**Background**

University and state laboratories buy benchtop microwave reactors by open tender, for synthesis in sealed glass vials. A chemist now stands by to change each vial. They need a microwave synthesis reactor with an autosampler that works through a batch overnight in a fume hood. It is a premium instrument: safety and service life weigh more than price.

**Goals**

- Run 24 vials unattended, from racks filled away from the machine. Change a vial within 60 s.
- Deliver 300 W at 2450 MHz, read the temperature without touching the liquid, stir at 1000 rpm and cool with compressed air.
- Work at up to 20 bar. An over-pressed vial must vent by itself before 45 bar, even without power.
- After a power failure, a technician frees the vial with a hand tool.
- The chamber opens by hand for cleaning.

**Constraints**

- Vials: glass, 16 mm diameter, 90 mm long, 20 mm lip; snap cap 22 mm in diameter and 9 mm high, with septum.
- At most 400 mm wide, 600 mm deep and 950 mm high with everything at its highest; at most 35 kg.
- Mains of 120 or 230 V from a 10 A socket, 1100 W at most.
- Microwave leakage under 5 mW/cm² at 50 mm. No single fault may leave the microwaves on with the chamber open.
- A hand under the descending handler feels no more than 20 N.
- Spills and solvent vapour stay out of the electrics. Vapour leaves by an 8 mm hose; air comes in by a 4 mm tube. Ethernet and RS-232.
- 300 machines a year. The maker has machining, sheet metal and assembly, and suppliers for mouldings, castings, extrusions, printed parts, brazing, plating, gears, springs, electronics and motion parts.

# The design

## What the vial asks for

The vial's bore is 13 mm, 133 mm² in area. At 20 bar the cap is pushed up with 265 N. I size the clamp for 35 bar: 3.5 MPa × 133 mm² = 465 N. That force, not the weight of a vial, is the machine's main load.

In the cavity the vial's foot hangs 109.5 mm above the bench. Caps standing in the racks reach 373 mm. The head must therefore lift at least 263.5 mm; it works at 275 and can do 285.

## Who moves: the head or the racks

| Layout | At the brief's limits | Verdict |
|---|---|---|
| Head on three axes over fixed racks | 184 mm by 91.5 mm of travel, then a 16 mm vial into a 17 mm bore | Two more axes must repeat within 0.5 mm a side |
| Carousel | 24 places at 24 mm and a 96 mm gap for the 92 mm chamber door: pitch circle 214 mm | Fits, but needs curved racks, and the door lifts out only with the gap over it |
| Fixed column; deck traverses, one rack slides forward | Head moves in z only | Chosen |

Dowels set the head over the cavity once. The sleeves in the racks are 18.8 mm wide at the mouth and taper to 16.8 mm, so they guide a vial in.

I take four racks of six. Three racks of eight would add 48 mm to the feed and to the depth. Six racks of four would traverse 152.5 mm, into the place of the side housing.

## Keeping 465 N out of the column

If the column held the cap down, the lift would need 465 N; its drive peaks at 220 N. Instead, four fingers hook under the flange of the neck in which the vial hangs, and a ram presses the septum onto the rim. The force closes through the head and the neck.

At the motor's limit of 900 N each finger pulls 225 N. Its limb is 6.2 × 4 mm and stands about 5.4 mm outside the load: 47 MPa bending plus 9 MPa tension, low for 304 stainless.

The ram has an M12 × 1.75 thread in a bronze body. The gearmotor gives 0.3 N m, times 4 in the internal gear. At friction 0.15 the thread needs 1.23 N mm per newton, so 1.2 N m gives about 980 N; the current is limited to 900 N. The thread locks itself.

Twenty disc springs in the ram carry 510 N as fitted, so the vial vents at 510 / 133 = 3.8 MPa, 38 bar, with or without power. That is the nominal load: DIN 2093 lets discs this thin be up to 25% stronger, 640 N or 48 bar, so each stack has to be measured and its fitted length matched to 510 N. A spindle with a 7 mm hexagon backs the ram off by hand.

## A microwave path without tuning

A ring waveguide feeds seven slots round the cavity. The guide is 86 mm high, so its wavelength is 122.4 / √(1 − (122.4 / 172)²) = 174 mm, and the end wall stands a quarter of that, 43.5 mm, behind the antenna.

The vial enters through a tube of 17 mm bore and 32 mm length. Empty, it is far below cut-off: about 1.8 dB/mm, 58 dB in all. But in a vial with more than about 6 mL the liquid stands in the tube, and water there carries the waves up it. A canted spring seals the rest of the door.

The door is a hand-turned bayonet. Only at home do its lugs push two rods onto two switches. Each switch feeds its own contactor, and the contactors lie in series in the magnetron supply's mains. Each contactor can pull in only after the other was seen open, so one that has welded locks the microwaves out.

## Four motions and a stirrer

| Axis | Needs | Has |
|---|---|---|
| Traverse, 91.5 mm | About 4.3 kg at 2 m/s²: 9 N, plus friction | 0.4 N m / 9 mm = 44 N; rated 28 N |
| Feed, 186 mm | Return spring about 13 N at full reach, plus friction | 8 mm lead at 45%, half the motor's current: 70 N; rated 35 N |
| Lift, 285 mm | Head of 1.1 kg: 11 N, plus cable | 4 mm lead at 35%: 220 N; rated 100 N |
| Clamp, 10 mm | 465 N | 900 N, 1 mm/s |
| Stirrer | 0.02 N m | 6 W at 6000 rpm, 4.2:1: 0.04 N m |

Profile rails guide the first three. Traverse and feed end on rubber.

The lift arm only rests on its nut, so the head comes down by its weight. If it meets a hand, the nut runs on for up to 6.5 mm and a switch cuts the stepper drivers. With that switch alone, one fault would let the nut meet its guide screw and the motor push with up to 220 N. So a second switch, in a bay on the arm's other side, takes the drivers' 24 V off by a relay of its own; the 5 mm web between the bays holds both switches. Without power, 11 N × 4 mm / 2π = 7 mN m turns the screw back; friction and the motor's detent should hold that. At 35%, under 50%, the screw also locks itself against a push from below, so its top end has a 4 mm hexagon. Raising the head there takes 11 N × 4 mm / (2π × 0.35) = 20 mN m, plus the cable's share and the detent: little for a nut driver.

## Spills, vapour and heat

The stainless cavity floor is a pan with a gutter. Cooling air, vented vapour and spills leave through one falling PTFE hose. O-rings seal the liner and the door; foam seals the collar and the roof's curbs. The magnetron's fan blows into a closed duct that ends at the fins.

## Materials and processes at 300 a year

| Pieces | Material | Process, and what it asks |
|---|---|---|
| Shells | PC-ABS V0 | Moulded; draft, and vents that open downward |
| 24 sleeves (7,200 a year) | HDPE | Moulded; draft inside and out |
| Racks; collar | Acetal; ABS | Milled, no tool to pay for |
| Head covers | PA12 | Powder-sintered, painted |
| Waveguide walls; plates and flange | 3003 brazing sheet; 6061 | Laser-cut, rolled or folded, furnace-brazed; seats and threads cut afterwards |
| Door and its rings | 6061, nickel-plated | Turned, milled |
| Cavity floor | 304 stainless | Turned, milled; 2 mm web over the magnets |
| Liner, spill cup, bushing, nozzle | PTFE | Turned |
| Base plate, deck frame | S235 | Laser-cut, ground flat for the rails |
| Spine | S235 | Sawn, faced; foot milled square to the rail's face |
| Panels, duct; deck, side and motor covers | Galvanised DX51D; DC01, powder-coated | Laser-cut, folded |
| Ram, cell holder, button, neck in the door | 303 stainless | Turned |
| Fingers, jaws | 304 stainless | Laser-cut, pivots reamed |
| Clamp housing, motor plate, lift arm, feed beam, pusher | 6061 | Turned or milled |
| Gaskets | Closed-cell foam | Laser-cut |

Bought: magnetron, supplies, contactors, motors, rails, lead screws, bearings, sensors, fans, valve, seals and disc springs.

## Cables

The head's leads run in one 13 mm loop, tied to the column's back and plugged into the head. The reactor and the handler join through one link cable. The load cell's lead arches over the motor plate, with slack for the ram's stroke.

## Building and servicing it

The applicator is built first and set on the chassis, then come rear panel, shells and collar. The handler is built aside, set on two pins in the cavity's upper ring and bolted down; deck, feed and racks follow.

The door lifts out by hand. A 19 mm socket frees button and load cell. With the rack behind the head lifted off, two screws open the cover over the release spindle. Two more free the column's cap, and under it a 4 mm nut driver turns the lift screw. Thirty-five turns raise the head by 140 mm; the vial needs 123 mm to come out upright.

## Check against the brief

| Target | Verdict |
|---|---|
| 24 vials, loose racks | Met: four racks of six lift off their pins |
| Change in 60 s | About 43 s at the drives' speeds, without accelerations; to be tested |
| 300 W | 600 W tube; power into the load to be tested |
| Temperature, 1000 rpm, cooling | Infrared sensor, 1200 rpm and air jet provided; grip on the stir bar to be tested |
| 20 bar | 510 N on the seal against 265 N; to be tested |
| Vents before 45 bar | Not met yet: 38 bar as set, but up to 48 bar by the springs' tolerance, and above 45 bar or not at all if the ram overruns. The springs have to be set by load, the place of the ram's fixed stop has to be worked out, and the venting then tested |
| Release by hand tool | To be tested: a 7 mm nut driver vents and unclamps the vial, and a 4 mm one on the lift screw's top end raises the head off it. The first needs up to 900 N × 0.66 mm / 4 = 0.15 N m, plus what turns the motor's 100:1 gearhead backward; the gearhead's maker has to allow that |
| Chamber opens by hand | Met, with the head raised |
| 400 × 600 × 950 mm | Met: 356 × 515 mm; column 676 mm; the cable loop stays under about 860 mm with the head up |
| 35 kg | Met: 30.8 kg |
| 10 A, 1100 W | 1100 W / 120 V = 9.2 A at a power factor of 1; to be tested. Both supplies take 90 to 264 V. They can give 900 + 150 = 1050 W, and below 95% efficiency draw over 1100 W for it, so the controller has to cap the magnetron's power |
| Leakage | To be tested, with filled vials; the highest safe fill has to be worked out |
| Single fault | Two switches, two contactors; to be tested |
| 20 N on a hand | 11 N from the head's weight while either contact switch works; the cable's share and the switches' stop to be tested |
| Spills, vapour, hoses, ports | Not met yet. Seals, hoses and ports are provided, and the sealing is to be tested; but vapour loose in the hood is not kept out: the fans move the hood's air through the electrics, so they need air ducted from outside it |
| Premium cost | Not costed |
| Service life | Not shown: clamp thread, levers, belts and cable loop have to be cycled for the number of vials that the buyer expects |

Weak spots; the first I do not accept as it stands:

- Each 0.1 mm that the ram compresses the relief springs adds 13 N, about 1 bar. Beyond 0.65 mm the vial vents above 45 bar, and at 1.5 mm the springs are on their stop. So the ram stops by its encoder, not by its current limit. Should the encoder fail, the motor's 900 N can drive the springs onto that stop, so a fixed stop in the head must end the ram's stroke before 0.65 mm; its place has to be worked out from the spread of lips and septa. The model below doesn't have this stop yet, and can't be released without it.
- At its motor's full current the feed would push 140 N. Its driver is set to half: that leaves 70 N at most and 35 N rated, still over twice the spring's 13 N. A hand can still feel those 70 N, so a latching stop button on the front of the side cover, beside the column, cuts the drives, as the mains switch does.
- The chosen magnetron may want another distance to the end wall. The match is measured on the first machine.

design.py (build123d, millimetres) builds the pieces and their assembly, and ends with product, the parts list, where each made piece names the folder of its shop programs. Its other words: bodies: what moves as one, the first standing still; joins: how the copies of a body hold; joints: a tree, each at 0 in the pose drawn; stops: copies that meet at the end of a range; couples: gears, screws, belts and cables; followers: pushed along until they touch; springs: their two ends; cables: drawn only; order: each copy with the way it comes from, and how far; show: about six seconds of the product at work; bends: pressed aside as the other moves; yearly: how many are made in a year; spec: the ratings, loads, sizes and flows of such a product; drives: what moves each axis; tools: tool points with their payload; tolerances: datums, sizes and fits that matter, by piece. Part 1 of 5:

FILE: design.py
"""Microwave synthesis reactor with a 24-place vial autosampler.

x runs from the nose to the rear, y to the machine's left, z up; the datum is on the bench, under the cavity's axis.
Pieces that occur once and are set out from that axis keep the datum as their origin.
The deck traverses behind the fixed column, the rack in line is pushed under the raised head, and the head lifts the vial.
"""
import functools
from math import acos, asin, atan2, cos, degrees, hypot, pi, radians, sin, tan

from build123d import *


UP, DOWN, FRONT, REAR, LEFT, RIGHT = (0, 0, 1), (0, 0, -1), (-1, 0, 0), (1, 0, 0), (0, 1, 0), (0, -1, 0)
CUT = Mode.SUBTRACT
PITCH = {2: 0.4, 2.5: 0.45, 3: 0.5, 4: 0.7, 5: 0.8, 6: 1}
CLEAR = {2: 2.4, 2.5: 2.9, 3: 3.4, 4: 4.5, 5: 5.5, 6: 6.6}
DOWEL_HOLE, SLIP_HOLE, LEAD_IN = {2: 1.98, 3: 2.98, 4: 3.98, 6: 5.98}, {3: 3.05, 4: 4.05, 6: 6.05}, 0.4  # reamed, for ISO 2338 pins that are pressed in and that slip in
CLINCH = {3: (6.3, 1.5, 4.2), 4: (7.9, 2, 5.4), 5: (8.7, 2, 6.4)}  # self-clinching nuts: outside, height, hole
FEED_SEAT, LIFT_SEAT = 10.99, 15.99  # bored, for 685 and 625 bearings
LIFT_JOURNAL, LIFT_FLOAT = 4.98, 0.5  # 5 f7, a sliding fit in the 625 bearing, and the room over its shoulder
LIFT_HEX = (4, 5)  # flats and height, on the lift screw's top end


def polar(radius, angle):
    return radius * cos(radians(angle)), radius * sin(radians(angle))


def level(points, z):
    return [(x, y, z) for x, y in points]


def grid(x, y, dx, dy):
    return [(x + i * dx / 2, y + j * dy / 2) for i in (-1, 1) for j in (-1, 1)]


# Shells. A row is a level: z, the nose's half axes along x and y, the half width at the rear, the rear's x.
WALL, NOSE_X, CORNER = 3.5, -12, 12
FOOT_H, SEAM_Z, REVEAL, LIP_H, ROOF_Z = 8, 160, 1, 4, 208.5
CHIN = [(FOOT_H, 114, 152, 143, 229), (13, 128, 158, 148, 233), (24, 140, 162, 151, 235), (36, 146, 164.2, 153.1, 235.6), (50, 150, 166, 155, 236)]
BELLY = [CHIN[-1], (88, 157, 171, 160, 237), (124, 162, 175, 164, 237.6)]
BROW = [BELLY[-1], (136, 168, 176, 165, 237.8), (148, 172.5, 177, 166, 238), (SEAM_Z, 175, 178, 167, 238.5)]
SHOULDER = [(2.6, 8), (3.2, 5.5), (4.3, 3.2), (5.9, 1.4), (7.9, 0.1), (10, -0.8)]  # in from the seam, down from the roof
INNER_SHOULDER = [(6.1, 8), (6.6, 6.2), (7.6, 4.6), (9, 3.3), (10.4, 2.4)]
ROOF_X, ROOF_FLAT, ROOF_SLOPE = 40, 110, 0.175
VENTS, VENT_STEP, VENT_W, VENT_ROOT, VENT_TOP = 35, 4, 5, 118, 53
REAR_OPENING, REAR_SILL = 136, 28
FEET = [(-62, -112), (-62, 112), (200, -129), (200, 129)]
COLLAR_R, COLLAR_Z, COLLAR_TOP, COLLAR_END, WELL_R, HATCH_R = 91, 202, 211.5, (77, 81), 53, 66
COLLAR_SCREWS, COLLAR_SEAT, COLLAR_CHAMFER, WELL_CHAMFER = [(-80, 0), (60, -55), (60, 40)], 207, 1.5, 1
FOAM_T, FOAM_GAP, FOAM_GRIP, COLLAR_LAND, CURB_D, WASHER_T = 3, 2, 0.4, 67.5, 25, 0.8  # gaskets are squeezed by a third, and cut small for what passes through them
KEYPAD_R, KEYPAD_T, KEYPAD_END, KEY_D = (98, 166), 0.6, -10, 13
KEYS = [*[(x, -107 - 20 * k + shift) for x, shift in ((-26, -3), (-43, -1), (-60, 4)) for k in range(3)], *[(-77, -94 - 21 * k) for k in range(3)],
        (-103, -113), (-117, -100), (-129, -85), (-131, -46), (-131, 46), (-157, -8), (-157, 8), (-129, 85), (-117, 100), (-103, 113), (-87, 126), (-71, 137)]
DISPLAY_X, WINDOW, PANE, DISPLAY_Z = -130, (24, 70), (28, 74), 184.5
DISPLAY_SCREWS, TAIL_AT, TAIL_SLOT = grid(DISPLAY_X, 0, 40, 70), (-98, -62), (5, 28)  # the slot passes a 10-way flex plug of 2.54 pitch

# Chassis and what stands on it
CHASSIS_T, STEEL_T, COVER_T, CHASSIS_Z, CHASSIS_Y, PANEL_X = 4, 2, 1.5, 15, 141, 230
CHASSIS_TOP, PANEL_TOP = CHASSIS_Z + CHASSIS_T, ROOF_Z - WALL
PILLARS, SPACERS = [(64, -70), (64, 104)], [(216, -70), (216, 84)]
ROOF_SCREWS = [(216, -30), (216, 44)]
HATCH_SCREWS = [polar(73, angle) for angle in (120, 240)]
HANDLER_PINS = [polar(74, angle) for angle in (-30, 95)]  # they stand in the cavity's upper ring, and centre the handler on it
PANEL_SCREWS = [(216, y) for y in (-100, 0, 100)]
FAN, FAN_T, FAN_HOLES, FANS = 92, 25, 82.5, [(78, 110), (-78, 78)]  # y, z
INLET_AT, SOCKET_AT, LAN_AT, AIR_AT, DRAIN_AT, SERIAL_AT = (0, 62), (-14, 146), (-14, 110), (16, 110), (33, 41), [(-58, 142), (-102, 142)]
SHELF_Z, SHELF_SCREWS, DUCT_SCREWS = 158, [(-112, 173), (-50, 173)], [(55, 186), (95, 186), (66, 48), (104, 48)]
DUCT_X, DUCT_Z, DUCT_HALF, FIN_WINDOW, FAN_LEAD = 164.5, (60, 175), FAN / 2 + 1 + STEEL_T, ((37.5, 88.5), (93, 165)), (181, 76)
CONTROLLER_AT, CONTROLLER_SIZE, CONTROLLER_HOLES = (152, -83), (120, 96), (110, 86)
HV_X, HV_Y, PSU_X, PSU_Y = (88, 196), (-132, -34), (82, 196), (40, 134)
HV_SCREWS = [(x, y) for x in (HV_X[0] - 5, HV_X[1] + 5) for y in (-116, -46)]
PSU_SCREWS = [(PSU_X[0] - 5, 60), (PSU_X[1] + 5, 60)]
VALVE_AT, EARTH_X, BOND_AT = (94, 0), 184, (116, 0)
EARTH_SCREWS = [(EARTH_X, 22), (EARTH_X, -20)]  # behind the launcher, where a driver reaches them
VALVE_SCREWS = [(VALVE_AT[0], y) for y in (-16, 16)]
CONTACTORS, CONTACTOR_SIZE, CONTACTOR_HOLES, CONTACTOR_FOOT = [(-17.5, 100), (29.5, 100)], (45, 58, 57), [(-17.5, 25), (17.5, -25)], 4
CONTACTOR_SCREWS = [(x + dx, y + dy) for x, y in CONTACTORS for dx, dy in CONTACTOR_HOLES]

# Applicator: a ring waveguide round a slotted cavity wall, fed by a WR-340 launcher, furnace-brazed in one piece
RING_R, BORE_R, GUIDE_T, GUIDE_Z, LID_T, REBATE, BRAZE_GAP = 80, 45, 2, (88, 174), 6, 1, 0.05
SEAT_DEPTH, FLOOR_SEAT_R, LID_SEAT_R = 1, 61, 81  # the seats are cut after brazing
LAUNCH_Y, ANTENNA, MAGNETRON_FLANGE_T = 23.6, (124, 131), 8
BACK_SHORT = 43.5  # the launcher's end wall stands a quarter of the guide's wavelength behind the antenna
LAUNCH_END = ANTENNA[0] + BACK_SHORT + GUIDE_T
SLOTS, SLOT_STEP, FIRST_SLOT, BAFFLES = 7, 42, 80, (24, 54)
MAGNETRON_SCREWS = grid(*ANTENNA, 64, 98)
FLOOR_SCREWS, RING_SCREWS = [[polar(radius, 9 + 30 * k) for k in range(12)] for radius in (54, 62)]  # a quarter wave apart
CLAMP_RING_SCREWS = [polar(73, 50 + 60 * k) for k in range(6)]
GUTTER_R, GUTTER_W, GUTTER_Z, AIR_ANGLE, WEB_R, WEB_Z = 35.6, 6.4, 85.5, -20, (8.9, 30.5), 86
PAN_R, PAN_TOP, DRAIN_THREAD = (7.5, GUTTER_R + GUTTER_W / 2), 94, 6
LINER_R, SPIGOT_R, CORD, CORD_GROOVE = 41.5, 41.3, 2, 2.8  # a spigot with an O-ring 80 x 2 enters each end of the liner
LINER_SEAL_R, LINER_SEAL_Z, DOOR_SEAL_R, DOOR_SEAL_Z = 40, (90.9, 171.6), (35, 36.75), 175.9  # the door's O-ring is 70 x 2
DRAIN, AIR_PORT, AIR_THREAD, ELBOW_Z, HOSE_D, HOSE_BORE = (18, DRAIN_AT[0]), polar(GUTTER_R, AIR_ANGLE), 6, 62, 8, 6
AIR_DROP_X = LAUNCH_END + 5.5  # the air line comes down behind the launcher
LEGS, LEG_HOLES = [Rot(Z=150) * Pos(RING_R, 0), Pos(LAUNCH_END - 2, 0)], (-10, 13)
STIRRER_Y, BRACKET_Y, BRACKET_SCREWS, BRACKET_FOOT = -97, -112, [(-10, -70), (10, -70)], (0, -125)
BELT_Z, BELT_R, STIRRER_R, DRIVER_R, DRIVER_SCREW_Z = 67, 1, 27.5, 6.5, 73.8
MAGNET_R, MAGNET_D, MAGNET_Z = 19.5, 15, (WEB_Z - 11, WEB_Z - 1)

# The attenuator is the cavity's door: its bayonet, seal, detents and interlocks
RING_Z, NECK_Z, NECK_R, LUG_ANGLE, TAB_ANGLE = (179, 185, 193), 192, 17.5, 75, 75
NOTCH, LUG_W, LUG_Z, LUG_R, GROOVE_R, GROOVE_TOP = (87, 22, 4), 14, (185.3, 189.3), 43, 44, 189.6
FLANGE_R, FLANGE_TOP, CUP_FLOOR, NECK_SEAT, VENT, VENT_ANGLES = 46, 196, 176, (12, 12.02), (26, 4, 2), (0, 90)  # the neck is pressed in for good
SHROUD_R, SHROUD_TOP = (14, 16), NECK_Z + 4  # seat for a lip seal 22 x 28 x 4
DOOR_SPRING_R, DOOR_SPRING_D, DOOR_SPRING_Z = 35.6, 2, (179.7, 182)  # 0.4 into the attenuator
UPSTAND_R, UPSTAND_TOP, GASKET = (46.4, 60), COLLAR_Z - FOAM_GAP, (107, 119)
LOCKS = [Rot(Z=LUG_ANGLE + angle) for angle in (0, 180)]  # at each: a push rod and its switch, and a ball detent over them
ROD_D, ROD_Z, ROD_LIFT, SWITCH_BAY, SWITCH_R = 3, 187.4, 1.5, (61, -9, 15), 70
SWITCH_SIZE, SWITCH_HOLES, PLUNGER = (6.5, (-4.5, 8.3), 5.8), [(5, -1.35), (5, 5.15)], (1.5, 3.1)  # the plunger stands out so far, pressed and free
DETENT_Z, BALL_D, DIMPLE_D, DIMPLE_SINK = 195.5, 2.5, 1.8, 0.38
STOP_R, STOP_Z, BAYONET = 39.5, 178, (0, 45)
NOTCH_ANGLE, NOTCH_FLOOR = LUG_ANGLE + BAYONET[1] - 2, GROOVE_TOP - 0.5  # the lugs are free for the last 6 degrees before the stop, and at it
STOP_ANGLE = degrees(asin((LUG_W / 2 + 1.52) / STOP_R))
STOP_PINS = [polar(STOP_R, LUG_ANGLE + BAYONET[0] - STOP_ANGLE), polar(STOP_R, LUG_ANGLE + BAYONET[1] + STOP_ANGLE)]
VIAL_D, VIAL_L, VIAL_LIP, CAP_D, CAP_H, SEPTUM, STIR_BAR_Z = 16, 90, 20, 22, 9, 1.5, 113.25  # a 10 mL vial with its cap and stir bar

# Handler
PLATE_Z, PLATE_T, PLATE_X, PLATE_Y = 212, 5, (55, 326), (-86, 170)
PLATE_TOP = PLATE_Z + PLATE_T
CURBS, CURB_TOP, SPRUE_AT = PILLARS[1:] + SPACERS, PLATE_Z - FOAM_GAP, (110, 0)  # the first pillar passes through the collar's gasket
COLUMN_X, COLUMN_Y, COLUMN_Z, COLUMN_WALL = (-20, 48), (60, 137), (220, 676), 2
SLOT_X, SLOT_W, SLOT_TOP = 6, 20, 633
DECK_X, DECK_Y, DECK_Z, DECK_STEP, DECK_RIM, DECK_SILL, RIM_W = (55, 328), (-118.5, 27.5), (220.5, 310), 220, 268, 253, 10.5
NOTCH_X, NOTCH_W, NOTCH_TOP = (82, 305), 18, 228
RACKS, RACK_PITCH, RACK_W, RACK_X, RACK_Z, RACK_CORNER, RACK_CHAMFER = 4, 30.5, 30, (51, 201), (256, 312.5), 1.5, 0.8
PLACES, FIRST_PLACE, PLACE_PITCH, SLEEVE_D, SLEEVE_TOP = 6, 64, 24, 23.5, 364
LANES = [-k * RACK_PITCH for k in range(RACKS)]
PLACE_X = [FIRST_PLACE + k * PLACE_PITCH for k in range(PLACES)]
HEAD_R, HEAD_X, HEAD_Z, HEAD_SEAM, HEAD_WALL, HEAD_SHELF, GLAND_AT = 34, (-4, 6), (203, 337), 8, 2, 5, (21, 10)
SIDE_X, SIDE_Y, SIDE_TOP = (2, 328), (138.5, 172), 310
BOX_X, BOX_Y, BOX_Z = (242, 328), (-42, 168), 160  # deep enough for the traverse motor's encoder

# Traverse
TRAVERSE = (-1, (RACKS - 1) * RACK_PITCH + 1)
RAIL_X, RAIL_Y, BLOCK_Y = (82, 304), (-73.5, 111), (-58, 4)
RAIL_PINS = [(x - 6, y) for x in RAIL_X for y in (-63, 100)]  # each rail is pushed against two
FRAME_Z, FRAME_Y, FRAME_BAR, FRAME_SEAT = (227, 232.6), (DECK_Y[0] + COVER_T, DECK_Y[1] - COVER_T), 6, 2.4
DECK_SCREW_X, DECK_SCREW_Z = (67, 321), sum(FRAME_Z) / 2
MODULE, PINION_TEETH, PINION_AT, GEAR_Z, GEAR_RACK_Y = 1, 18, (268, 38), (219.5, 227), (-62, 43)
GEAR_RACK_W, GEAR_RACK_SCREWS = 12, [(283, -40), (283, 14)]
TRAVERSE_BUFFERS, TRAVERSE_SENSOR = [(RAIL_X[0], RAIL_Y[0] - 4), (RAIL_X[0], RAIL_Y[1] + 4)], (103, 13)
CLIP_H, TRAVERSE_CLIPS = 4.5, [(TRAVERSE_SENSOR[0], y) for y in (60, 110)]

# Feed
PUSH_GAP, RACK_TRAVEL = 1, (0, PLACE_X[-1] + 1)
FEED = (0, RACK_TRAVEL[1] + PUSH_GAP)
RISER_X, RISER_TOP, RISER_RIB, SLIDE_BLOCK_X = (63, 92), 252.5, 1.5, 77.5
RISER_SCREWS = [(SLIDE_BLOCK_X + 4.5, -(k + 0.5) * RACK_PITCH) for k in (0, 2)]
SLIDE_RAIL_X, SLIDE_X, SLIDE_W, SLIDE_Z, DRAG_PIN = (57, 290), (57, 311.5), 20, (262.5, 266.5), (299.5, -3)
RACK_PINS, SPRING_X, SPRING_Y, SPRING_Z, POST_X = [(78, -5), (174, -5)], (90, 319), 5.5, 271, 315
BEAM_X, FEED_RAIL_X, BEAM_FOOT, FOOT_Y, BEAM_Y, BEAM_Z = (93, 309.5), (93.5, 311.5), (110, 270), 15.5, 17.5, (234, 239)
BEAM_SCREWS, FEED_SENSOR, SWITCH_SHELF = [(x, -8) for x in (122, 263)], (311.95, 6), (319.5, 2.5)
LIFT_CABLE, WALL_PORT, PORT_SLOT = (3, 118.5), (68, 244), (28, 12)  # the slots pass the leads with their plugs on
FEED_Y, FEED_Z, FEED_RAIL_Y, FEED_BLOCK_X, NUT_X, BEARING_X, FEED_LEAD = -8, 247.5, 12, 296, (287, 296.5), 299.5, 8
FORK_X, FORK_W, FORK_Z, FEED_BUFFER_T = (BEAM_X[0], 97.5), 9, (243, 252), 1.5
RETAINER_T, RETAINER_SCREWS = 1, [(FEED_Y + side * 5, 237.5) for side in (-1, 1)]
PUSHER_TOP, FINGER_TOP, NUT_SCREW_X = 252.2, 261.5, 293.75
FEED_MOTOR_X, FEED_MOTOR_Z, PULLEY_X, PULLEY_R = 301, 188.5, 309.5, 6.1  # GT2, 20 teeth, belt of 158
HANGER_SCREWS, BOX_SCREW, LINK_AT = [(314, y) for y in (-28, 20, 125)], (290, 186), (314, 24)

# Lift
LIFT, LIFT_LEAD, LIFT_AT, LIFT_RAIL_X, LIFT_RAIL_Z = (0, 285), 4, (SLOT_X, 88), 28, (277, 639)
SPINE_X, SPINE_Y, SPINE_TOP = (-14, 46), (123, 135), 671
SPINE_MID = sum(SPINE_Y) / 2
SPINE_SCREWS, CAP_SCREWS, COLUMN_SCREW_Z = [(x, SPINE_MID) for x in (0, 12, 36)], [(x, SPINE_MID - 1) for x in (-4, 34)], (255, 452, 560, 655)
SPINE_PINS, ARM_PINS, COVER_STAY = [(x, SPINE_MID) for x in (-9, 24)], [(1.5, 26.5), (11, 16.5)], (25, 304)
MOUNT_Z, TOP_BLOCK_Z, MOUNT_SCREW_X, BUFFER_AT = (267, 275), (641, 651), (-4, 36), (35, 105)
CARRIAGE_Z, CARRIAGE_Y, LIFT_BLOCK_Z, ARM_W, ARM_Z, ARM_STEP = (281, 351), (101, 110), (298, 334), 16, 290, 309
ARM_SCREWS, LIFT_SENSOR, CABLE_PORT = [(SLOT_X, 13), (SLOT_X, 20.5)], (LIFT_CABLE[0], 615), (24, 248)
NUT_FLANGE, NUT_HOLE_R, NUT_SHOULDER = (12.5, 3.5), 9, (4, 10)  # the arm only rests on the nut, which a shoulder screw keeps from turning
NUT_GUIDE, NUT_FLOAT = (SLOT_X, LIFT_AT[1] + NUT_HOLE_R), NUT_SHOULDER[1] - NUT_FLANGE[1]
ARM_BAY_X, ARM_BAY_Y, ARM_BAY_TOP, ARM_LEAD, CONTACT_Y = (SLOT_X + 2.5, SLOT_X - 2.5 - SWITCH_SIZE[2]), (68, 82.5), 326, (10.5, 320), 77.8  # a bay on each side of a 5 mm web
FRONT_LEAD = (2 * SLOT_X - ARM_LEAD[0], ARM_LEAD[1])
LIFT_FLAG, LIFT_CLIPS = (LIFT_CABLE[0], 343), [(LIFT_CABLE[0], z) for z in (390, 510)]

# Head, drawn with its ram up and everything open
CLAMP, CLAMP_PITCH, HOUSING_R, HOUSING_Z, CARRIER_Z = (0, 10), 1.75, 31, (258, 284), 239
GRIPPED, LATCHED, SEALED, HOOK_PLAY = 3, 7.5, 9, 1  # the ram's travel: jaws shut; fingers shut and locked; hooks drawn up by their play and the septum squeezed
PIVOT_R, PIVOT_Z, LEVER_T, LEVER_TOP, FINGER_NOSE_Z, JAW_NOSE_Z = 17, HOUSING_Z[0] - 1.55, 4, 260, 230.1, 234.3
RAM_R, LAND_R, LAND_Z, RAMP, RAM_PIN_Z, NOSE_R = 8, 9.5, 233, 20, 255, 9.05
SEAL_Z, LOCK_Z, GARTER = 208.5, (221, 225), (24.3, 206)
LOCK_HUB, LOCK_FORK, LOCK_GAP, LOCK_PIN_R = 11, (28.5, 12), 5, 26
CARRIER, GUIDE_SLOT, CLAMP_SENSOR, HEAD_SOCKET = (8, 58), (4.1, RAM_PIN_Z - CLAMP[1] - 2.5), (22.5, 0), (8, -18)
FINGER_ANGLES, JAW_ANGLES, JAW_SPRING_R = (45, 135, 225, 315), (90, 270), 26.5
CLAMP_MODULE, RING_TEETH, CLAMP_TEETH = 0.5, 72, 18
CLAMP_MOTOR_X = -CLAMP_MODULE * (RING_TEETH - CLAMP_TEETH) / 2
CLAMP_MOTOR_SIZE, CLAMP_MOTOR_Z, CLAMP_GEAR_Z, LID_Z, LID_SEAT = (20, 50), 283.5, (275, 280), 280.5, 1.2  # a gearmotor 44 long and its encoder
RELEASE_AT, RELEASE_D, RELEASE_HEX = (-CLAMP_MOTOR_X, 0), 6, (7, 6)
RELIEF_R, RELIEF_Z, RELIEF_LIFT, DISCS = 6.35, (232, 248.6), 1.5, 20
SEAT_PIN_Z, SEAT_SLOT_W, HOLDER_Z, HOLDER_THREAD, HOLDER_HEX = 227.5, 3.1, (211.5, 218), (16, 1), 19
CELL_LOOP_AT, CELL_LOOP_Z = (-8, HEAD_SOCKET[1]), (306, 316)  # where the load cell's lead comes down again, and the foot and crown of its arch
CELL_R, CELL_Z, BUTTON_SEAL = 6, (212.7, 217.7), (3.25, 210, 1, 1.4)  # the button's O-ring, 6.5 x 1: root, height, cord and groove
CARRIER_SCREWS, CARRIER_PINS, FRONT_COVER_SCREW, REAR_COVER_SCREW = [(24, -9), (-24, 9)], [(24, 9), (-24, -9)], (-29.5, -6), (36.5, 0, 277)
LID_SCREWS, CLAMP_MOTOR_SCREWS = [polar(28, angle) for angle in (130, 230, 335)], [(CLAMP_MOTOR_X, y) for y in (-7.5, 7.5)]

# Side housing
MOTION_AT, MOTION_SIZE, MOTION_HOLES, MOTION_PROP, LOOP_AT = (185, 264), (200, 72), (190, 62), (-13, 26), (56, 155)
MOTION_POSTS = [(MOTION_AT[0] - x, MOTION_AT[1] + y) for x, y in (*grid(0, 0, *MOTION_HOLES), MOTION_PROP)]
SIDE_POSTS, SIDE_POST, WALL_SCREWS, CABLE_CLAMP_Z = [(28, 270), (308, 270)], 32, [(78, 151), (235, 151)], COLUMN_SCREW_Z[1]
STOP_BUTTON_AT = (155, 290)  # y, z


# ---------------------------------------------------------------- features, added to the part that is being built

def block(x, y, z, mode=Mode.ADD, r=0):
    """A box between two x, two y and two z, with upright corners of radius r."""
    size, middle = [abs(b - a) for a, b in (x, y, z)], (sum(x) / 2, sum(y) / 2, min(z))
    with BuildSketch(Plane(middle)) as plan:
        RectangleRounded(size[0], size[1], r) if r else Rectangle(size[0], size[1])
    extrude(plan.sketch, amount=size[2], mode=mode)


def prism(corners, plane, amount, mode=Mode.ADD, r=0):
    """An outline on a plane, extruded along the plane's normal."""
    with BuildSketch(plane) as outline:
        Polygon(*corners, align=None)
        if r:
            fillet(outline.vertices(), r)
    extrude(outline.sketch, amount=amount, dir=plane.z_dir, mode=mode)


def rods(starts, d, length, way=UP, mode=Mode.ADD):
    with Locations(*[Plane(start, z_dir=way) for start in starts]):
        Cylinder(d / 2, length, align=(Align.CENTER, Align.CENTER, Align.MIN), mode=mode)


def cones(starts, d0, d1, length, way=UP, mode=Mode.ADD):
    with Locations(*[Plane(start, z_dir=way) for start in starts]):
        Cone(d0 / 2, d1 / 2, length, align=(Align.CENTER, Align.CENTER, Align.MIN), mode=mode)


def holes(mouths, d, depth, way=DOWN):
    rods(mouths, d, depth, way, CUT)


def tapped(mouths, size, depth, way=DOWN):
    """Blind threads, with the core hole four pitches deeper."""
    holes(mouths, size, depth, way)
    holes(mouths, round(size - PITCH[size], 1), depth + 4 * PITCH[size], way)


def counterbored(mouths, size, depth, seat, way=DOWN):
    holes(mouths, CLEAR[size], depth, way)
    holes(mouths, {2.5: 5, 3: 6.5, 4: 8}[size], seat, way)


def countersunk(mouths, size, depth):
    """From above, for ISO 10642 heads."""
    rim = 2.24 * size
    holes(mouths, CLEAR[size], depth)
    cones(mouths, rim, CLEAR[size], (rim - CLEAR[size]) / 2, DOWN, CUT)


def led_in(mouths, d, depth, way=DOWN, lead=LEAD_IN):
    """Holes with a chamfer at the mouth, for what is put in blind."""
    holes(mouths, d, depth, way)
    cones(mouths, d + 2 * lead, d, lead, way, CUT)


def turned(profile, mode=Mode.ADD):
    """A section of (radius, z) corners, revolved about z."""
    with BuildSketch(Plane.XZ) as section:
        Polygon(*profile, align=None)
    revolve(section.sketch, Axis.Z, mode=mode)


def about(middle, width):
    return middle - width / 2, middle + width / 2


def groove(r, z):
    """A ring between two radii and two heights, cut away."""
    turned([(r[0], z[0]), (r[1], z[0]), (r[1], z[1]), (r[0], z[1])], CUT)


def hexagon(flats, z, mode=Mode.ADD):
    with BuildSketch(Plane.XY.offset(z[0])) as section:
        RegularPolygon(flats / 2, 6, major_radius=False)
    extrude(section.sketch, amount=z[1] - z[0], mode=mode)


def bend(start, end, first, second, t):
    """A square bend of inside radius t. start to end is the outside corner; the legs leave it along first and second, and are flat from 2 t on."""
    start, end, first, second = map(Vector, (start, end, first, second))
    plane = Plane(start + (first + second) * 2 * t, x_dir=-first, z_dir=first.cross(second))
    with BuildSketch(plane) as quarter:
        Circle(2 * t)
        Circle(t, mode=CUT)
        Rectangle(2 * t, 2 * t, align=Align.MIN, mode=Mode.INTERSECT)
    extrude(quarter.sketch, amount=(end - start).length, dir=(end - start).normalized())


def across_x(points, x):
    return [(x, y, z) for y, z in points]


def across_y(points, y):
    return [(x, y, z) for x, z in points]


def side_plane(y):
    """For outlines in x and z; they are extruded toward -y."""
    return Plane.XZ.offset(-y)


def spot(place, x, y, z=0.0):
    return tuple((place * Pos(x, y, z)).position)


def gear_outline(module, teeth, backlash, tip=1.0, root=1.25):
    """Involute teeth of 20 degrees, the first on +x."""
    pitch = module * teeth / 2
    base, inner, outer = pitch * cos(radians(20)), pitch - root * module, pitch + tip * module
    involute = lambda r: degrees(tan(acos(base / r)) - acos(base / r))
    half = lambda r: 90 / teeth - degrees(backlash / 2 / pitch) + involute(pitch) - involute(max(r, base))
    flank = [max(base, inner), (max(base, inner) + outer) / 2, outer]
    edges = []
    for k in range(teeth):
        at = lambda r, side: polar(r, 360 * k / teeth + side * half(r))
        for side in (-1, 1):
            edges.append(Edge.make_three_point_arc(*[at(r, side) for r in flank]))
            if inner < base:
                edges.append(Edge.make_line(at(inner, side), at(base, side)))
        edges.append(Edge.make_three_point_arc(at(outer, -1), polar(outer, 360 * k / teeth), at(outer, 1)))
        edges.append(Edge.make_line(at(inner, 1), polar(inner, 360 * (k + 1) / teeth - half(inner))))
    return Face(Wire(edges))


# ---------------------------------------------------------------- shells

def plan(z, length, width, rear_width, rear, inset=0.0):
    """One level of the base: an elliptic nose, sides that close in a little, and round rear corners."""
    a, b, c, x, r = length - inset, width - inset, rear_width - inset, rear - inset, max(CORNER - inset, 4)
    lean = 2 * (b - c) / (x - r - NOSE_X)
    curves = [[(NOSE_X - a, 0), (NOSE_X - a, b), (NOSE_X, b)], [(NOSE_X, b), ((NOSE_X + x - r) / 2, b), (x - r, c)], [(x - r, c), (x, c - lean * r), (x, c - r)]]
    weights = [0.69, 1, 0.75]
    left = [Edge.make_bezier(*level(points, z), weights=[1, w, 1]) for points, w in zip(curves, weights)]
    right = [Edge.make_bezier(*[(px, -py, z) for px, py in points[::-1]], weights=[1, w, 1]) for points, w in zip(curves, weights)]
    return Face(Wire([*left, Edge.make_line((x, c - r, z), (x, r - c, z)), *right[::-1]]))


@functools.cache
def lower_skin():
    with BuildPart() as skin:
        for rows in (CHIN, BELLY, BROW):
            loft([plan(*row) for row in rows])
        loft([plan(*BROW[-1], inset=2), plan(SEAM_Z + LIP_H, *BROW[-1][1:], inset=2.2)])  # lip of the lapped seam
    return skin.part


@functools.cache
def lower_room():
    """The inside of the lower shell. The chin slopes, so its rows stand further in."""
    chin = [(FOOT_H + WALL, 121, 155.5, 146, 231.6), (16, 130.5, 159, 148.8, 233.7), (25, 140, 162.1, 151.2, 235.1)]
    with BuildPart() as room:
        for rows in (chin + CHIN[3:], BELLY, BROW):
            loft([plan(*row, inset=WALL) for row in rows])
        loft([plan(*BROW[-1], inset=WALL), plan(SEAM_Z + 2 * LIP_H, *BROW[-1][1:], inset=WALL - 0.2)])
    return room.part


@functools.cache
def lower_openings():
    """Vents, all open downward. Their tops fall away toward the sides."""
    with BuildPart() as openings:
        for k in range(VENTS):
            angle = (k - VENTS // 2) * VENT_STEP
            top = VENT_TOP - 24 * (abs(angle) / (VENTS // 2 * VENT_STEP)) ** 4
            root = VENT_ROOT + 26 * sin(radians(angle)) ** 2
            across = Plane((*polar(root, 180 + angle), 0), x_dir=(*polar(1, 270 + angle), 0), z_dir=(*polar(1, 180 + angle), 0))
            prism([(-VENT_W / 2 - 0.5, 0), (VENT_W / 2 + 0.5, 0), (VENT_W / 2 - 0.5, top), (0.5 - VENT_W / 2, top)], across, 60)
    return openings.part


@functools.cache
def lower_bosses():
    with BuildPart() as bosses:
        cones(level(FEET, FOOT_H + 1), 9.5, 9, CHASSIS_Z - FOOT_H - 1)
    return bosses.part


@functools.cache
def lower_cored():
    """The opening for the rear panel and the holes for the feet, both open upward"""
    with BuildPart() as cored:
        prism([(-REAR_OPENING + 8, REAR_SILL), (REAR_OPENING - 8, REAR_SILL), (REAR_OPENING, 170), (-REAR_OPENING, 170)], Plane.YZ.offset(225), 20)
        cones(level(FEET, FOOT_H - 1), 4.8, 5.1, 12)
    return cored.part


def make_lower_shell():
    with BuildPart() as shell:
        add(lower_skin())
        add(lower_room(), mode=CUT)
        add(lower_bosses())
        add(lower_openings(), mode=CUT)
        add(lower_cored(), mode=CUT)
    return shell.part


def roof_height(x, y):
    return ROOF_Z - ROOF_SLOPE * max(hypot(min(x - ROOF_X, 0), y) - ROOF_FLAT, 0)


def roof(lift):
    """All that lies under the roof, raised by lift: a flat cone round the nose, drawn straight out to the rear."""
    top, reach = ROOF_Z + lift, 260
    with BuildPart() as under:
        with BuildSketch(Plane.YZ.offset(ROOF_X)) as section:
            Polygon((0, 150), (reach, 150), (reach, top - ROOF_SLOPE * (reach - ROOF_FLAT)), (ROOF_FLAT, top), (0, top), align=None)
        half = section.sketch.face()
        revolve(axis=Axis((ROOF_X, 0, 0), UP), revolution_arc=180)
        extrude([half, half.mirror(Plane.XZ)], amount=220, dir=REAR)
    return under.part


def collar_plan(z, grow=0.0):
    (x, y), r = COLLAR_END, COLLAR_R + grow
    with BuildSketch(Plane.XY.offset(z)) as outline:
        with BuildLine():
            CenterArc((-4, 0), r, 90, 180)
            for side in (1, -1):
                TangentArc((-4, side * r), (x + grow, side * (y + grow)), tangent=(1, 0))
            Line((x + grow, -y - grow), (x + grow, y + grow))
        make_face()
    return outline.sketch.face()


def draped(outline, height):
    """A level's outline, laid at height(x, y)."""
    runs = [[edge @ (k / 24) for k in range(25)] for edge in outline.outer_wire().order_edges()]
    return Wire([Edge.make_spline([(p.X, p.Y, height(p.X, p.Y)) for p in points], parameters=list(range(25))) for points in runs])


def crown(shoulder, wall=0.0):
    """The top shell's body: a wall that leans in and rolls over a shoulder into the roof."""
    foot, seam = SEAM_Z + REVEAL, BROW[-1][1:]
    levels = [draped(plan(0, *seam, inset=wall), lambda x, y: foot),
              draped(plan(0, *seam, inset=wall + 0.9), lambda x, y: (foot + roof_height(x, y) - 8) / 2)]
    for step, drop in shoulder:
        levels.append(draped(plan(0, *seam, inset=step), lambda x, y: roof_height(x, y) - drop))
    cap = draped(plan(0, *seam, inset=shoulder[-1][0] + 0.5), lambda x, y: ROOF_Z + 5)
    faces = [*Shell.make_loft(levels[:3]).faces(), *Shell.make_loft(levels[2:]).faces(), *Shell.make_loft([levels[-1], cap], ruled=True).faces(), Face(levels[0]), Face(cap)]
    with BuildPart() as body:
        add(Solid(Shell(faces)).fix())
        add(roof(-wall), mode=Mode.INTERSECT)
    return body.part


@functools.cache
def top_skin():
    with BuildPart() as skin:
        add(crown(SHOULDER))
        cones(level(CURBS, ROOF_Z - 2), CURB_D + 0.4, CURB_D, CURB_TOP - ROOF_Z + 2)  # curbs keep a spill from the holes
        cones([(*SPRUE_AT, ROOF_Z - 2)], 6.4, 6, CURB_TOP - ROOF_Z + 2)  # the sprue is cut off at this pad
        loft([collar_plan(COLLAR_Z, 0.4), collar_plan(COLLAR_TOP, 0.7)], mode=CUT)
    return skin.part


@functools.cache
def top_room():
    """The inside of the top shell, with the rebate for the lip, less its bosses"""
    with BuildPart() as room:
        add(crown(INNER_SHOULDER, WALL))
        loft([plan(SEAM_Z, *BROW[-1][1:], inset=1.6), plan(SEAM_Z + LIP_H, *BROW[-1][1:], inset=1.9)])
        loft([collar_plan(COLLAR_Z - WALL, WALL), collar_plan(COLLAR_TOP, WALL + 0.5)], mode=CUT)
        cones(level(DISPLAY_SCREWS, DISPLAY_Z), 5, 5.5, 17, mode=CUT)
        for x, y in DISPLAY_SCREWS:
            cones([(x, y, DISPLAY_Z - 1)], 1.8, 1.6, roof_height(x, y) - 1.4 - DISPLAY_Z)
        cones(level(COLLAR_SCREWS, 194), 6.5, 7, 6, mode=CUT)
        cones(level(HATCH_SCREWS, 193), 9, 9.5, 7, mode=CUT)
    return room.part


@functools.cache
def top_openings():
    with BuildPart() as openings:
        cones([(0, 0, 190)], 2 * HATCH_R - 0.6, 2 * HATCH_R, 15)
        cones(level(PILLARS + SPACERS, 195), 17, 17.6, 16)
        cones(level(ROOF_SCREWS + HATCH_SCREWS, 190), 4.6, 5.1, 20)
        cones(level(COLLAR_SCREWS, 192), 2.2, 2.45, 11)
        cones(level(HANDLER_PINS, 195), 8.6, 9, 10)
        for at, size in (((DISPLAY_X, 0), WINDOW), (TAIL_AT, TAIL_SLOT)):
            for z, grow in ((180, -1), (208, 0.1)):
                with BuildSketch(Plane((*at, z))):
                    RectangleRounded(size[0] + grow, size[1] + grow, 1)
            loft()
    return openings.part


def make_top_shell():
    with BuildPart() as shell:
        add(top_skin())
        add(top_room(), mode=CUT)
        add(top_openings(), mode=CUT)
    return shell.part


def make_keypad():
    with BuildPart() as keypad:
        with BuildSketch(Plane.XY.offset(180)):
            with Locations((NOSE_X, 0)):
                Ellipse(KEYPAD_R[1], KEYPAD_R[1] + 3)
            with Locations((-4, 0)):
                Circle(KEYPAD_R[0], mode=CUT)
            with Locations((KEYPAD_END, 0)):
                Rectangle(200, 400, align=(Align.MIN, Align.CENTER), mode=CUT)
            with Locations((DISPLAY_X, 0)):
                RectangleRounded(PANE[0] + 0.2, PANE[1] + 0.2, 1, mode=CUT)
        extrude(amount=35)
        add(roof(KEYPAD_T), mode=Mode.INTERSECT)
        for x, y in KEYS:
            lean = Vector(x - ROOF_X, y, 0).normalized() * ROOF_SLOPE + Vector(UP)
            cones([(x, y, roof_height(x, y) + 0.3)], KEY_D + 1, KEY_D - 3, 1.1, lean)
        add(roof(0), mode=CUT)
    return keypad.part


def make_display_pane():
    with BuildPart() as pane:
        with BuildSketch(Plane((DISPLAY_X, 0, 180))):
            RectangleRounded(*PANE, 1)
        extrude(amount=35)
        add(roof(KEYPAD_T), mode=Mode.INTERSECT)
        add(roof(0), mode=CUT)
    return pane.part


def make_collar():
    with BuildPart() as collar:
        extrude(collar_plan(COLLAR_Z), amount=COLLAR_TOP - COLLAR_Z)
        chamfer(collar.faces().sort_by(Axis.Z)[-1].edges(), COLLAR_CHAMFER)
        holes([(0, 0, COLLAR_TOP)], 2 * WELL_R, 10)
        cones([(0, 0, COLLAR_TOP)], 2 * (WELL_R + WELL_CHAMFER), 2 * WELL_R, WELL_CHAMFER, DOWN, CUT)
        holes(level(COLLAR_SCREWS, COLLAR_TOP), CLEAR[3], 10)
        holes(level(COLLAR_SCREWS, COLLAR_TOP), 8, COLLAR_TOP - COLLAR_SEAT)
        holes(level(PILLARS[:1], COLLAR_TOP), 18, 10)
        holes(level(HANDLER_PINS, COLLAR_TOP), 8, 10)
        holes(level(HATCH_SCREWS, COLLAR_Z), 10, 3, UP)
        groove((COLLAR_LAND, 2 * COLLAR_R), (COLLAR_Z, COLLAR_Z + FOAM_GAP))  # room for the gasket
    return collar.part


def make_well_gasket():
    """Squeezed by a third between the upper ring's upstand and the collar, it keeps a spill in the well"""
    with BuildPart() as gasket:
        rods([(0, 0, 0)], GASKET[1], FOAM_T)
        holes([(0, 0, 0)], GASKET[0], FOAM_T, UP)
    return gasket.part


def make_collar_gasket():
    """It lies on the floor of the collar's pocket, and shuts the hatch and every hole there"""
    with BuildPart() as gasket:
        extrude(collar_plan(0), amount=FOAM_T)
        holes([(0, 0, 0)], 2 * COLLAR_LAND + 1, FOAM_T, UP)
        holes(level(HATCH_SCREWS, 0), 11, FOAM_T, UP)
        holes(level(COLLAR_SCREWS, 0), 3 - FOAM_GRIP, FOAM_T, UP)
        holes(level(HANDLER_PINS, 0), 6 - FOAM_GRIP, FOAM_T, UP)
        holes(level(PILLARS[:1], 0), 2 * PILLAR_R - FOAM_GRIP, FOAM_T, UP)
    return gasket.part


def make_curb_gasket():
    """Between a curb on the roof and the handler's base plate"""
    with BuildPart() as gasket:
        rods([(0, 0, 0)], CURB_D, FOAM_T)
        holes([(0, 0, 0)], 2 * PILLAR_R + 1, FOAM_T, UP)
    return gasket.part


# ---------------------------------------------------------------- chassis

def make_chassis():
    t, top = CHASSIS_T, CHASSIS_TOP
    half = [(-100, 62), (-74, 122), (-22, CHASSIS_Y - 2 * t), (226, CHASSIS_Y - 2 * t)]
    with BuildPart() as chassis:
        prism([*half, *[(x, -y) for x, y in half[::-1]]], Plane.XY.offset(CHASSIS_Z), t)
        for side in (1, -1):
            bend((-16, side * CHASSIS_Y, CHASSIS_Z), (184, side * CHASSIS_Y, CHASSIS_Z), (0, -side, 0), UP, t)
            block((-16, 184), (side * (CHASSIS_Y - t), side * CHASSIS_Y), (CHASSIS_Z + 2 * t, CHASSIS_Z + 24))
        holes(level([*FEET, *HV_SCREWS, *PSU_SCREWS, *CONTACTOR_SCREWS, BRACKET_FOOT, *EARTH_SCREWS], top), 4, t)
        holes([spot(leg, LEG_HOLES[1], 0, top) for leg in LEGS], 4, t)
        holes(level(VALVE_SCREWS, top), 3, t)
        holes(level(PANEL_SCREWS, top), CLEAR[4], t)
        holes(level(PILLARS, top), CLEAR[5], t)
    return chassis.part


def make_rear_panel():
    t, x = STEEL_T, PANEL_X
    half = [(138, CHASSIS_TOP + 2 * t), (138, 188), (104, PANEL_TOP - 2 * t)]
    with BuildPart() as panel:
        prism([*half, *[(-y, z) for y, z in half[::-1]]], Plane.YZ.offset(x - t), t)
        for z, way, width in ((CHASSIS_TOP, 1, 112), (PANEL_TOP, -1, 100)):
            bend((x, -width, z), (x, width, z), FRONT, (0, 0, way), t)
            block((208, x - 2 * t), (-width, width), (z, z + way * t))
        holes(level(PANEL_SCREWS, CHASSIS_TOP + t), CLINCH[4][2], t)
        holes(level(ROOF_SCREWS, PANEL_TOP), CLINCH[4][2], t)
        holes(level(SPACERS, PANEL_TOP), CLINCH[5][2], t)
        for y, z in FANS:
            holes([(x, y, z)], FAN - 4, t, FRONT)
            holes(across_x(grid(y, z, FAN_HOLES, FAN_HOLES), x), CLEAR[4], t, FRONT)
        for (y, z), wide, high, _ in PANEL_PORTS:
            block((x - t, x), (y - wide / 2, y + wide / 2), (z - high / 2, z + high / 2), CUT)
        holes(across_x(INLET_SCREWS, x), CLINCH[3][2], t, FRONT)
        holes(across_x(SOCKET_SCREWS, x), CLEAR[3], t, FRONT)
        holes(across_x([SOCKET_AT, DRAIN_AT], x), 16.2, t, FRONT)
        holes(across_x([AIR_AT], x), 12.2, t, FRONT)
        holes(across_x(SHELF_SCREWS + DUCT_SCREWS, x), CLEAR[4], t, FRONT)
    return panel.part


# Cut-outs for an IEC 60320 C14 module, put in from outside, and for an RJ45 and two DE-9 sockets, from inside: middle, width, height, pitch of the screws
PANEL_PORTS = [(INLET_AT, 28, 48, 38), (LAN_AT, 15, 17, 24), *[(at, 18.5, 10.4, 25) for at in SERIAL_AT]]
INLET_SCREWS, SOCKET_SCREWS = [[(y + side * pitch / 2, z) for (y, z), _, _, pitch in ports for side in (1, -1)] for ports in (PANEL_PORTS[:1], PANEL_PORTS[1:])]


def make_board_shelf():
    t, x, (cx, cy) = STEEL_T, PANEL_X - STEEL_T, CONTROLLER_AT
    across = (cy - 50, cy + 50)
    with BuildPart() as shelf:
        block((cx - 62, x - 2 * t), across, (SHELF_Z - t, SHELF_Z))
        bend((x, across[0], SHELF_Z - t), (x, across[1], SHELF_Z - t), FRONT, UP, t)
        block((x - t, x), across, (SHELF_Z + t, 184))
        holes(across_x(SHELF_SCREWS, x), CLINCH[4][2], t, FRONT)
        holes(level(grid(cx, cy, *CONTROLLER_HOLES), SHELF_Z), 4.2, t)
    return shelf.part


def make_duct():
    """A closed pan over the upper fan, whose only way out is through the magnetron's fins."""
    t, x, y, (low, top), half = STEEL_T, PANEL_X - STEEL_T, FANS[0][0], DUCT_Z, DUCT_HALF
    across, high = (y - half + 2 * t, y + half - 2 * t), (low + 2 * t, top - 2 * t)
    with BuildPart() as duct:
        block((DUCT_X, DUCT_X + t), across, high)
        block((DUCT_X, DUCT_X + t), *FIN_WINDOW, CUT)
        for edge, way in ((y - half, 1), (y + half, -1)):
            bend((DUCT_X, edge, high[0]), (DUCT_X, edge, high[1]), (0, way, 0), REAR, t)
            block((DUCT_X + 2 * t, DUCT_X + 3 * t), (edge, edge + way * t), high)
            block((DUCT_X + 3 * t, x - 0.5), (edge, edge + way * t), DUCT_Z)
        for z, way, tab in ((low, 1, (DRAIN_AT[0] + 14, across[1])), (top, -1, across)):
            bend((DUCT_X, across[0], z), (DUCT_X, across[1], z), REAR, (0, 0, way), t)
            block((DUCT_X + 2 * t, x - 2 * t), across, (z, z + way * t))
            block((DUCT_X + 3 * t, x - 3 * t), (y - half + t + 0.2, y + half - t - 0.2), (z, z + way * t))
            bend((x, tab[0], z + way * t), (x, tab[1], z + way * t), FRONT, (0, 0, -way), t)
            block((x - t, x), tab, (z - way * t, z - way * 20))
        holes(across_x(DUCT_SCREWS, x), CLINCH[4][2], t, FRONT)
        holes(across_y([FAN_LEAD], y - half), 8, t, LEFT)
    return duct.part


PILLAR_L, PILLAR_R, PILLAR_THREAD = PLATE_Z - CHASSIS_TOP, 8, 16
PILLAR = [(0, 0), (PILLAR_R - 0.5, 0), (PILLAR_R, 0.5), (PILLAR_R, PILLAR_L - 0.5), (PILLAR_R - 0.5, PILLAR_L), (0, PILLAR_L)]


def make_pillar():
    with BuildPart() as pillar:
        turned(PILLAR)
        tapped([(0, 0, 0)], 5, PILLAR_THREAD, UP)
        tapped([(0, 0, PILLAR_L)], 5, PILLAR_THREAD)
    return pillar.part


SPACER = [(2.75, 0), (7.5, 0), (8, 0.5), (8, PLATE_Z - PANEL_TOP - 0.5), (7.5, PLATE_Z - PANEL_TOP), (2.75, PLATE_Z - PANEL_TOP)]


def make_spacer():
    with BuildPart() as spacer:
        turned(SPACER)
    return spacer.part


def make_controller_board():
    with BuildPart() as board:
        block(*[(-size / 2, size / 2) for size in CONTROLLER_SIZE], (0, 1.6))
        holes(level(grid(0, 0, *CONTROLLER_HOLES), 1.6), 3.2, 1.6)
    return board.part

def make_motion_board():
    with BuildPart() as board:
        block(*[(-size / 2, size / 2) for size in MOTION_SIZE], (0, 1.6))
        holes(level([*grid(0, 0, *MOTION_HOLES), MOTION_PROP], 1.6), 3.2, 1.6)
    return board.part


# ---------------------------------------------------------------- applicator

GUIDE_H, MOUTH = GUIDE_Z[1] - GUIDE_Z[0] + 2 * REBATE, degrees(asin(LAUNCH_Y / (RING_R - GUIDE_T)))
LAUNCH_START, WALL_FOOT = (RING_R - GUIDE_T) * cos(radians(MOUTH)), GUIDE_Z[0] - REBATE
WALL_GAP, WAVE_SLOT, SLOT_Z, BAFFLE_SLOT, BAFFLE_TAB = 0.25, (7, 62), 40, (2.2, 14), 10
WALL_SLOTS = [*[(FIRST_SLOT + k * SLOT_STEP, SLOT_Z, *WAVE_SLOT) for k in range(SLOTS)], *[(angle, GUIDE_H / 2, *BAFFLE_SLOT) for angle in BAFFLES]]


def keyhole_plate(plate_z, land_z):
    """The waveguide's floor or lid. The walls stand round a raised land, and the baffles in grooves across it."""
    inset, t = GUIDE_T + BRAZE_GAP, LID_T - REBATE
    with BuildPart() as plate:
        rods([(0, 0, plate_z)], 2 * RING_R, t)
        block((0, LAUNCH_END), (-LAUNCH_Y, LAUNCH_Y), (plate_z, plate_z + t))
        holes([(0, 0, plate_z)], 2 * BORE_R, t, UP)
        with BuildSketch(Plane.XY.offset(land_z)):
            Circle(RING_R - inset)
            RectangleRounded(LAUNCH_END - inset, 2 * (LAUNCH_Y - inset), GUIDE_T + 0.5, align=(Align.MIN, Align.CENTER))
            Circle(BORE_R + inset, mode=CUT)
            with Locations(*[(LAUNCH_START + 0.5, side * (LAUNCH_Y - 1)) for side in (-1, 1)]):
                Circle(2.5, mode=CUT)
            for angle in BAFFLES:
                with Locations(Rot(Z=angle) * Pos(RING_R / 2, 0)):
                    Rectangle(RING_R / 2, GUIDE_T + 2 * BRAZE_GAP, align=(Align.MIN, Align.CENTER), mode=CUT)
        extrude(amount=REBATE)
    return plate.part


def make_waveguide_floor():
    with BuildPart() as floor:
        add(keyhole_plate(0, LID_T - REBATE))
        holes([(0, 0, 0)], 2 * FLOOR_SEAT_R, SEAT_DEPTH, UP)
        holes([*level([*FLOOR_SCREWS, *BRACKET_SCREWS, BOND_AT], LID_T), *[spot(leg, LEG_HOLES[0], 0, LID_T) for leg in LEGS]], 4, LID_T)
    return floor.part


def make_waveguide_lid():
    with BuildPart() as lid:
        add(keyhole_plate(REBATE, 0))
        holes([(0, 0, LID_T)], 2 * LID_SEAT_R, SEAT_DEPTH)
        holes(level(RING_SCREWS, LID_T), 4, LID_T)
    return lid.part


def rolled_wall(radius, gap):
    """A rolled strip, open by gap degrees each side of +x."""
    with BuildSketch(Plane.XZ.rotated((0, 0, gap))) as section:
        with Locations((radius, 0)):
            Rectangle(GUIDE_T, GUIDE_H, align=Align.MIN)
    revolve(section.sketch, Axis.Z, 360 - 2 * gap)


def make_waveguide_ring():
    with BuildPart() as ring:
        rolled_wall(RING_R - GUIDE_T, MOUTH)
    return ring.part


def make_cavity_wall():
    """The ends of the baffles' slots stay open, and vent the room between the baffles."""
    with BuildPart() as wall:
        rolled_wall(BORE_R, WALL_GAP)
        for angle, z, wide, long in WALL_SLOTS:
            with BuildSketch(Plane((0, 0, z), x_dir=UP, z_dir=(*polar(1, angle), 0))):
                SlotOverall(long, wide)
            extrude(amount=BORE_R + 5, mode=CUT)
    return wall.part


def make_launcher():
    t = GUIDE_T
    with BuildPart() as launcher:
        block((LAUNCH_END - t, LAUNCH_END), (-LAUNCH_Y, LAUNCH_Y - 2 * t), (0, GUIDE_H))
        bend((LAUNCH_END, LAUNCH_Y, 0), (LAUNCH_END, LAUNCH_Y, GUIDE_H), FRONT, RIGHT, t)
        block((LAUNCH_START, LAUNCH_END - 2 * t), (LAUNCH_Y - t, LAUNCH_Y), (0, GUIDE_H))
        holes([(ANTENNA[0], LAUNCH_Y, ANTENNA[1] - WALL_FOOT)], 30, t, RIGHT)
    return launcher.part


def make_launcher_side():
    with BuildPart() as side:
        block((LAUNCH_START, LAUNCH_END - GUIDE_T), (-LAUNCH_Y, GUIDE_T - LAUNCH_Y), (0, GUIDE_H))
    return side.part


def make_baffle():
    """It shorts the ring guide, and is brazed to all four of its walls; the tab clocks the cavity wall's slots."""
    across = (-GUIDE_T / 2, GUIDE_T / 2)
    with BuildPart() as baffle:
        block((BORE_R + GUIDE_T, RING_R - GUIDE_T - 0.02), across, (0, GUIDE_H))
        block((BORE_R + 0.1, BORE_R + GUIDE_T), across, ((GUIDE_H - BAFFLE_TAB) / 2, (GUIDE_H + BAFFLE_TAB) / 2))
    return baffle.part


def make_magnetron_flange():
    t = MAGNETRON_FLANGE_T
    with BuildPart() as flange:
        block((-40, 40), (-57, 57), (0, t), r=4)
        holes([(0, 0, t)], 30, t)
        holes([(x - ANTENNA[0], z - ANTENNA[1], t) for x, z in MAGNETRON_SCREWS], 5, t)
    return flange.part


LEG_H = GUIDE_Z[0] - LID_T - CHASSIS_TOP


def z_bracket(width, reach):
    """A leg: its foot points to +x, its shelf reaches toward -x."""
    t, across = STEEL_T, (-width / 2, width / 2)
    block((0, t), across, (2 * t, LEG_H - 2 * t))
    bend((0, across[0], 0), (0, across[1], 0), REAR, UP, t)
    block((2 * t, 20), across, (0, t))
    bend((t, across[0], LEG_H), (t, across[1], LEG_H), FRONT, DOWN, t)
    block((-reach, -t), across, (LEG_H - t, LEG_H))
    holes([(LEG_HOLES[1], 0, t)], CLEAR[4], t)


def make_leg():
    with BuildPart() as leg:
        z_bracket(24, 17)
        holes([(LEG_HOLES[0], 0, LEG_H)], CLEAR[4], STEEL_T)
    return leg.part


def make_stirrer_bracket():
    with BuildPart() as bracket:
        z_bracket(36, 49)
        holes([(BRACKET_Y - y, x, LEG_H) for x, y in BRACKET_SCREWS], CLEAR[4], STEEL_T)
        with BuildSketch(Plane((BRACKET_Y - STIRRER_Y, 0, LEG_H))):
            SlotCenterToCenter(3, 10.2)
            with Locations((0, -9), (0, 9)):
                SlotCenterToCenter(3, CLEAR[2.5])  # slots, to tension the belt
        extrude(amount=-STEEL_T, mode=CUT)
    return bracket.part


# Sections of the turned pieces on the cavity's axis: (radius, height above the bench)
CAVITY_FLOOR = [(5, 62), (7.2, 62), (7.5, 62.3), (7.5, 72), (8.9, 72), (8.9, 77), (60, 77), (60, 83), (44.8, 83), (44.8, 87.5), (44.3, 88), (SPIGOT_R, 88), (SPIGOT_R, PAN_TOP - 0.5), (SPIGOT_R - 0.5, PAN_TOP),
                (4.5, PAN_TOP), (4.5, 72), (5, 72)]
LINER = [(LINER_R + 0.6, 88), (43.7, 88), (44.2, 88.5), (44.2, 174.3), (43.7, 174.8), (LINER_R + 0.6, 174.8), (LINER_R, 173.5), (LINER_R, 89.3)]  # with room to grow when it is hot
SPILL_CUP = [(8.3, 88), (31.5, 88), (31.5, 104), (7.95, 104), (7.95, 103), (6.5, 103), (6.5, 94.5), (7.8, 94.5), (7.8, 88.5)]  # seat for a 16 x 1 window
SPILL_WELL, SPILL_FLOOR, WINDOW_Z = (9.8, 29.5), 91, 103
LOWER_RING = [(35.3, 168.5), (SPIGOT_R - 0.5, 168.5), (SPIGOT_R, 169), (SPIGOT_R, 176), (44.3, 176), (44.8, 176.5), (44.8, RING_Z[0]), (RING_R, RING_Z[0]), (RING_R, RING_Z[1]), (46.2, RING_Z[1]),
              (46.2, DOOR_SPRING_Z[1]), (DOOR_SPRING_R + DOOR_SPRING_D / 2, DOOR_SPRING_Z[1]), (DOOR_SPRING_R + DOOR_SPRING_D / 2, DOOR_SPRING_Z[0]), (35.3, DOOR_SPRING_Z[0])]
BUSHING = [(35.3, DOOR_SPRING_Z[1]), (46, DOOR_SPRING_Z[1]), (46, RING_Z[1]), (35.3, RING_Z[1])]
UPPER_RING = [(GROOVE_R, RING_Z[1]), (RING_R, RING_Z[1]), (RING_R, RING_Z[2]), (UPSTAND_R[1], RING_Z[2]), (UPSTAND_R[1], UPSTAND_TOP), (WELL_R, UPSTAND_TOP), (UPSTAND_R[0], UPSTAND_TOP - 1.5),
              (UPSTAND_R[0], RING_Z[2]), (35.85, RING_Z[2]), (35.15, RING_Z[2] - 0.7), (35.15, GROOVE_TOP), (GROOVE_R, GROOVE_TOP)]
ATTENUATOR = [(NECK_SEAT[0], 160), (34.3, 160), (35, 162), (35, LUG_Z[0]), (LUG_R + 0.3, LUG_Z[0]), (LUG_R + 0.3, LUG_Z[1]), (35, LUG_Z[1]), (35, RING_Z[2]), (FLANGE_R - 0.6, RING_Z[2]), (FLANGE_R, RING_Z[2] + 0.6),
              (FLANGE_R, 210), (39, 210), (39, FLANGE_TOP), (32, FLANGE_TOP), (32, CUP_FLOOR), (NECK_SEAT[0] + 0.4, CUP_FLOOR), (NECK_SEAT[0], CUP_FLOOR - 0.4)]
NECK = [(8.5, 160), (11.6, 160), (NECK_SEAT[1], 161.5), (NECK_SEAT[1], CUP_FLOOR), (14, CUP_FLOOR), (14, 187), (NECK_R - 0.2, 187), (NECK_R, 187.2), (NECK_R, NECK_Z - 0.5), (NECK_R - 0.5, NECK_Z),
        (SHROUD_R[1], NECK_Z), (SHROUD_R[1], SHROUD_TOP - 0.5), (SHROUD_R[1] - 0.5, SHROUD_TOP), (SHROUD_R[0] + 0.3, SHROUD_TOP), (SHROUD_R[0], SHROUD_TOP - 0.5), (SHROUD_R[0], NECK_Z), (9, NECK_Z), (8.5, NECK_Z - 0.5)]
LUGS = [(side * x, side * y) for side in (1, -1) for x, y in ((LUG_R - 2.7, -LUG_W / 2), (LUG_R, -2), (LUG_R, 2), (LUG_R - 2.7, LUG_W / 2))]  # their tips are the interlocks' cams

# Sections of the air nozzle, about the cavity's floor, and of an interlock's push rod, along the radius
NOZZLE_FOOT, JET_D, JET_Z = 7, 2, 30
NOZZLE = [(1.6, -NOZZLE_FOOT), (2.3, -NOZZLE_FOOT), (AIR_THREAD / 2, 0.7 - NOZZLE_FOOT), (AIR_THREAD / 2, 34), (0, 34), (0, 31.5), (1.6, 31.5)]
ROD_HEAD, ROD_END = (SWITCH_BAY[0] + ROD_LIFT, SWITCH_BAY[0] + ROD_LIFT + 1), SWITCH_R - PLUNGER[0]
ROD = [(0, LUG_R), (0.7, LUG_R), (ROD_D / 2, LUG_R + 0.8), (ROD_D / 2, ROD_HEAD[0]), (2.2, ROD_HEAD[0]), (2.2, ROD_HEAD[1]), (1.3, ROD_HEAD[1]), (1.3, ROD_END), (0, ROD_END)]
BELT_GROOVE = (BELT_Z - BELT_R - 0.1, BELT_Z + BELT_R + 0.1)
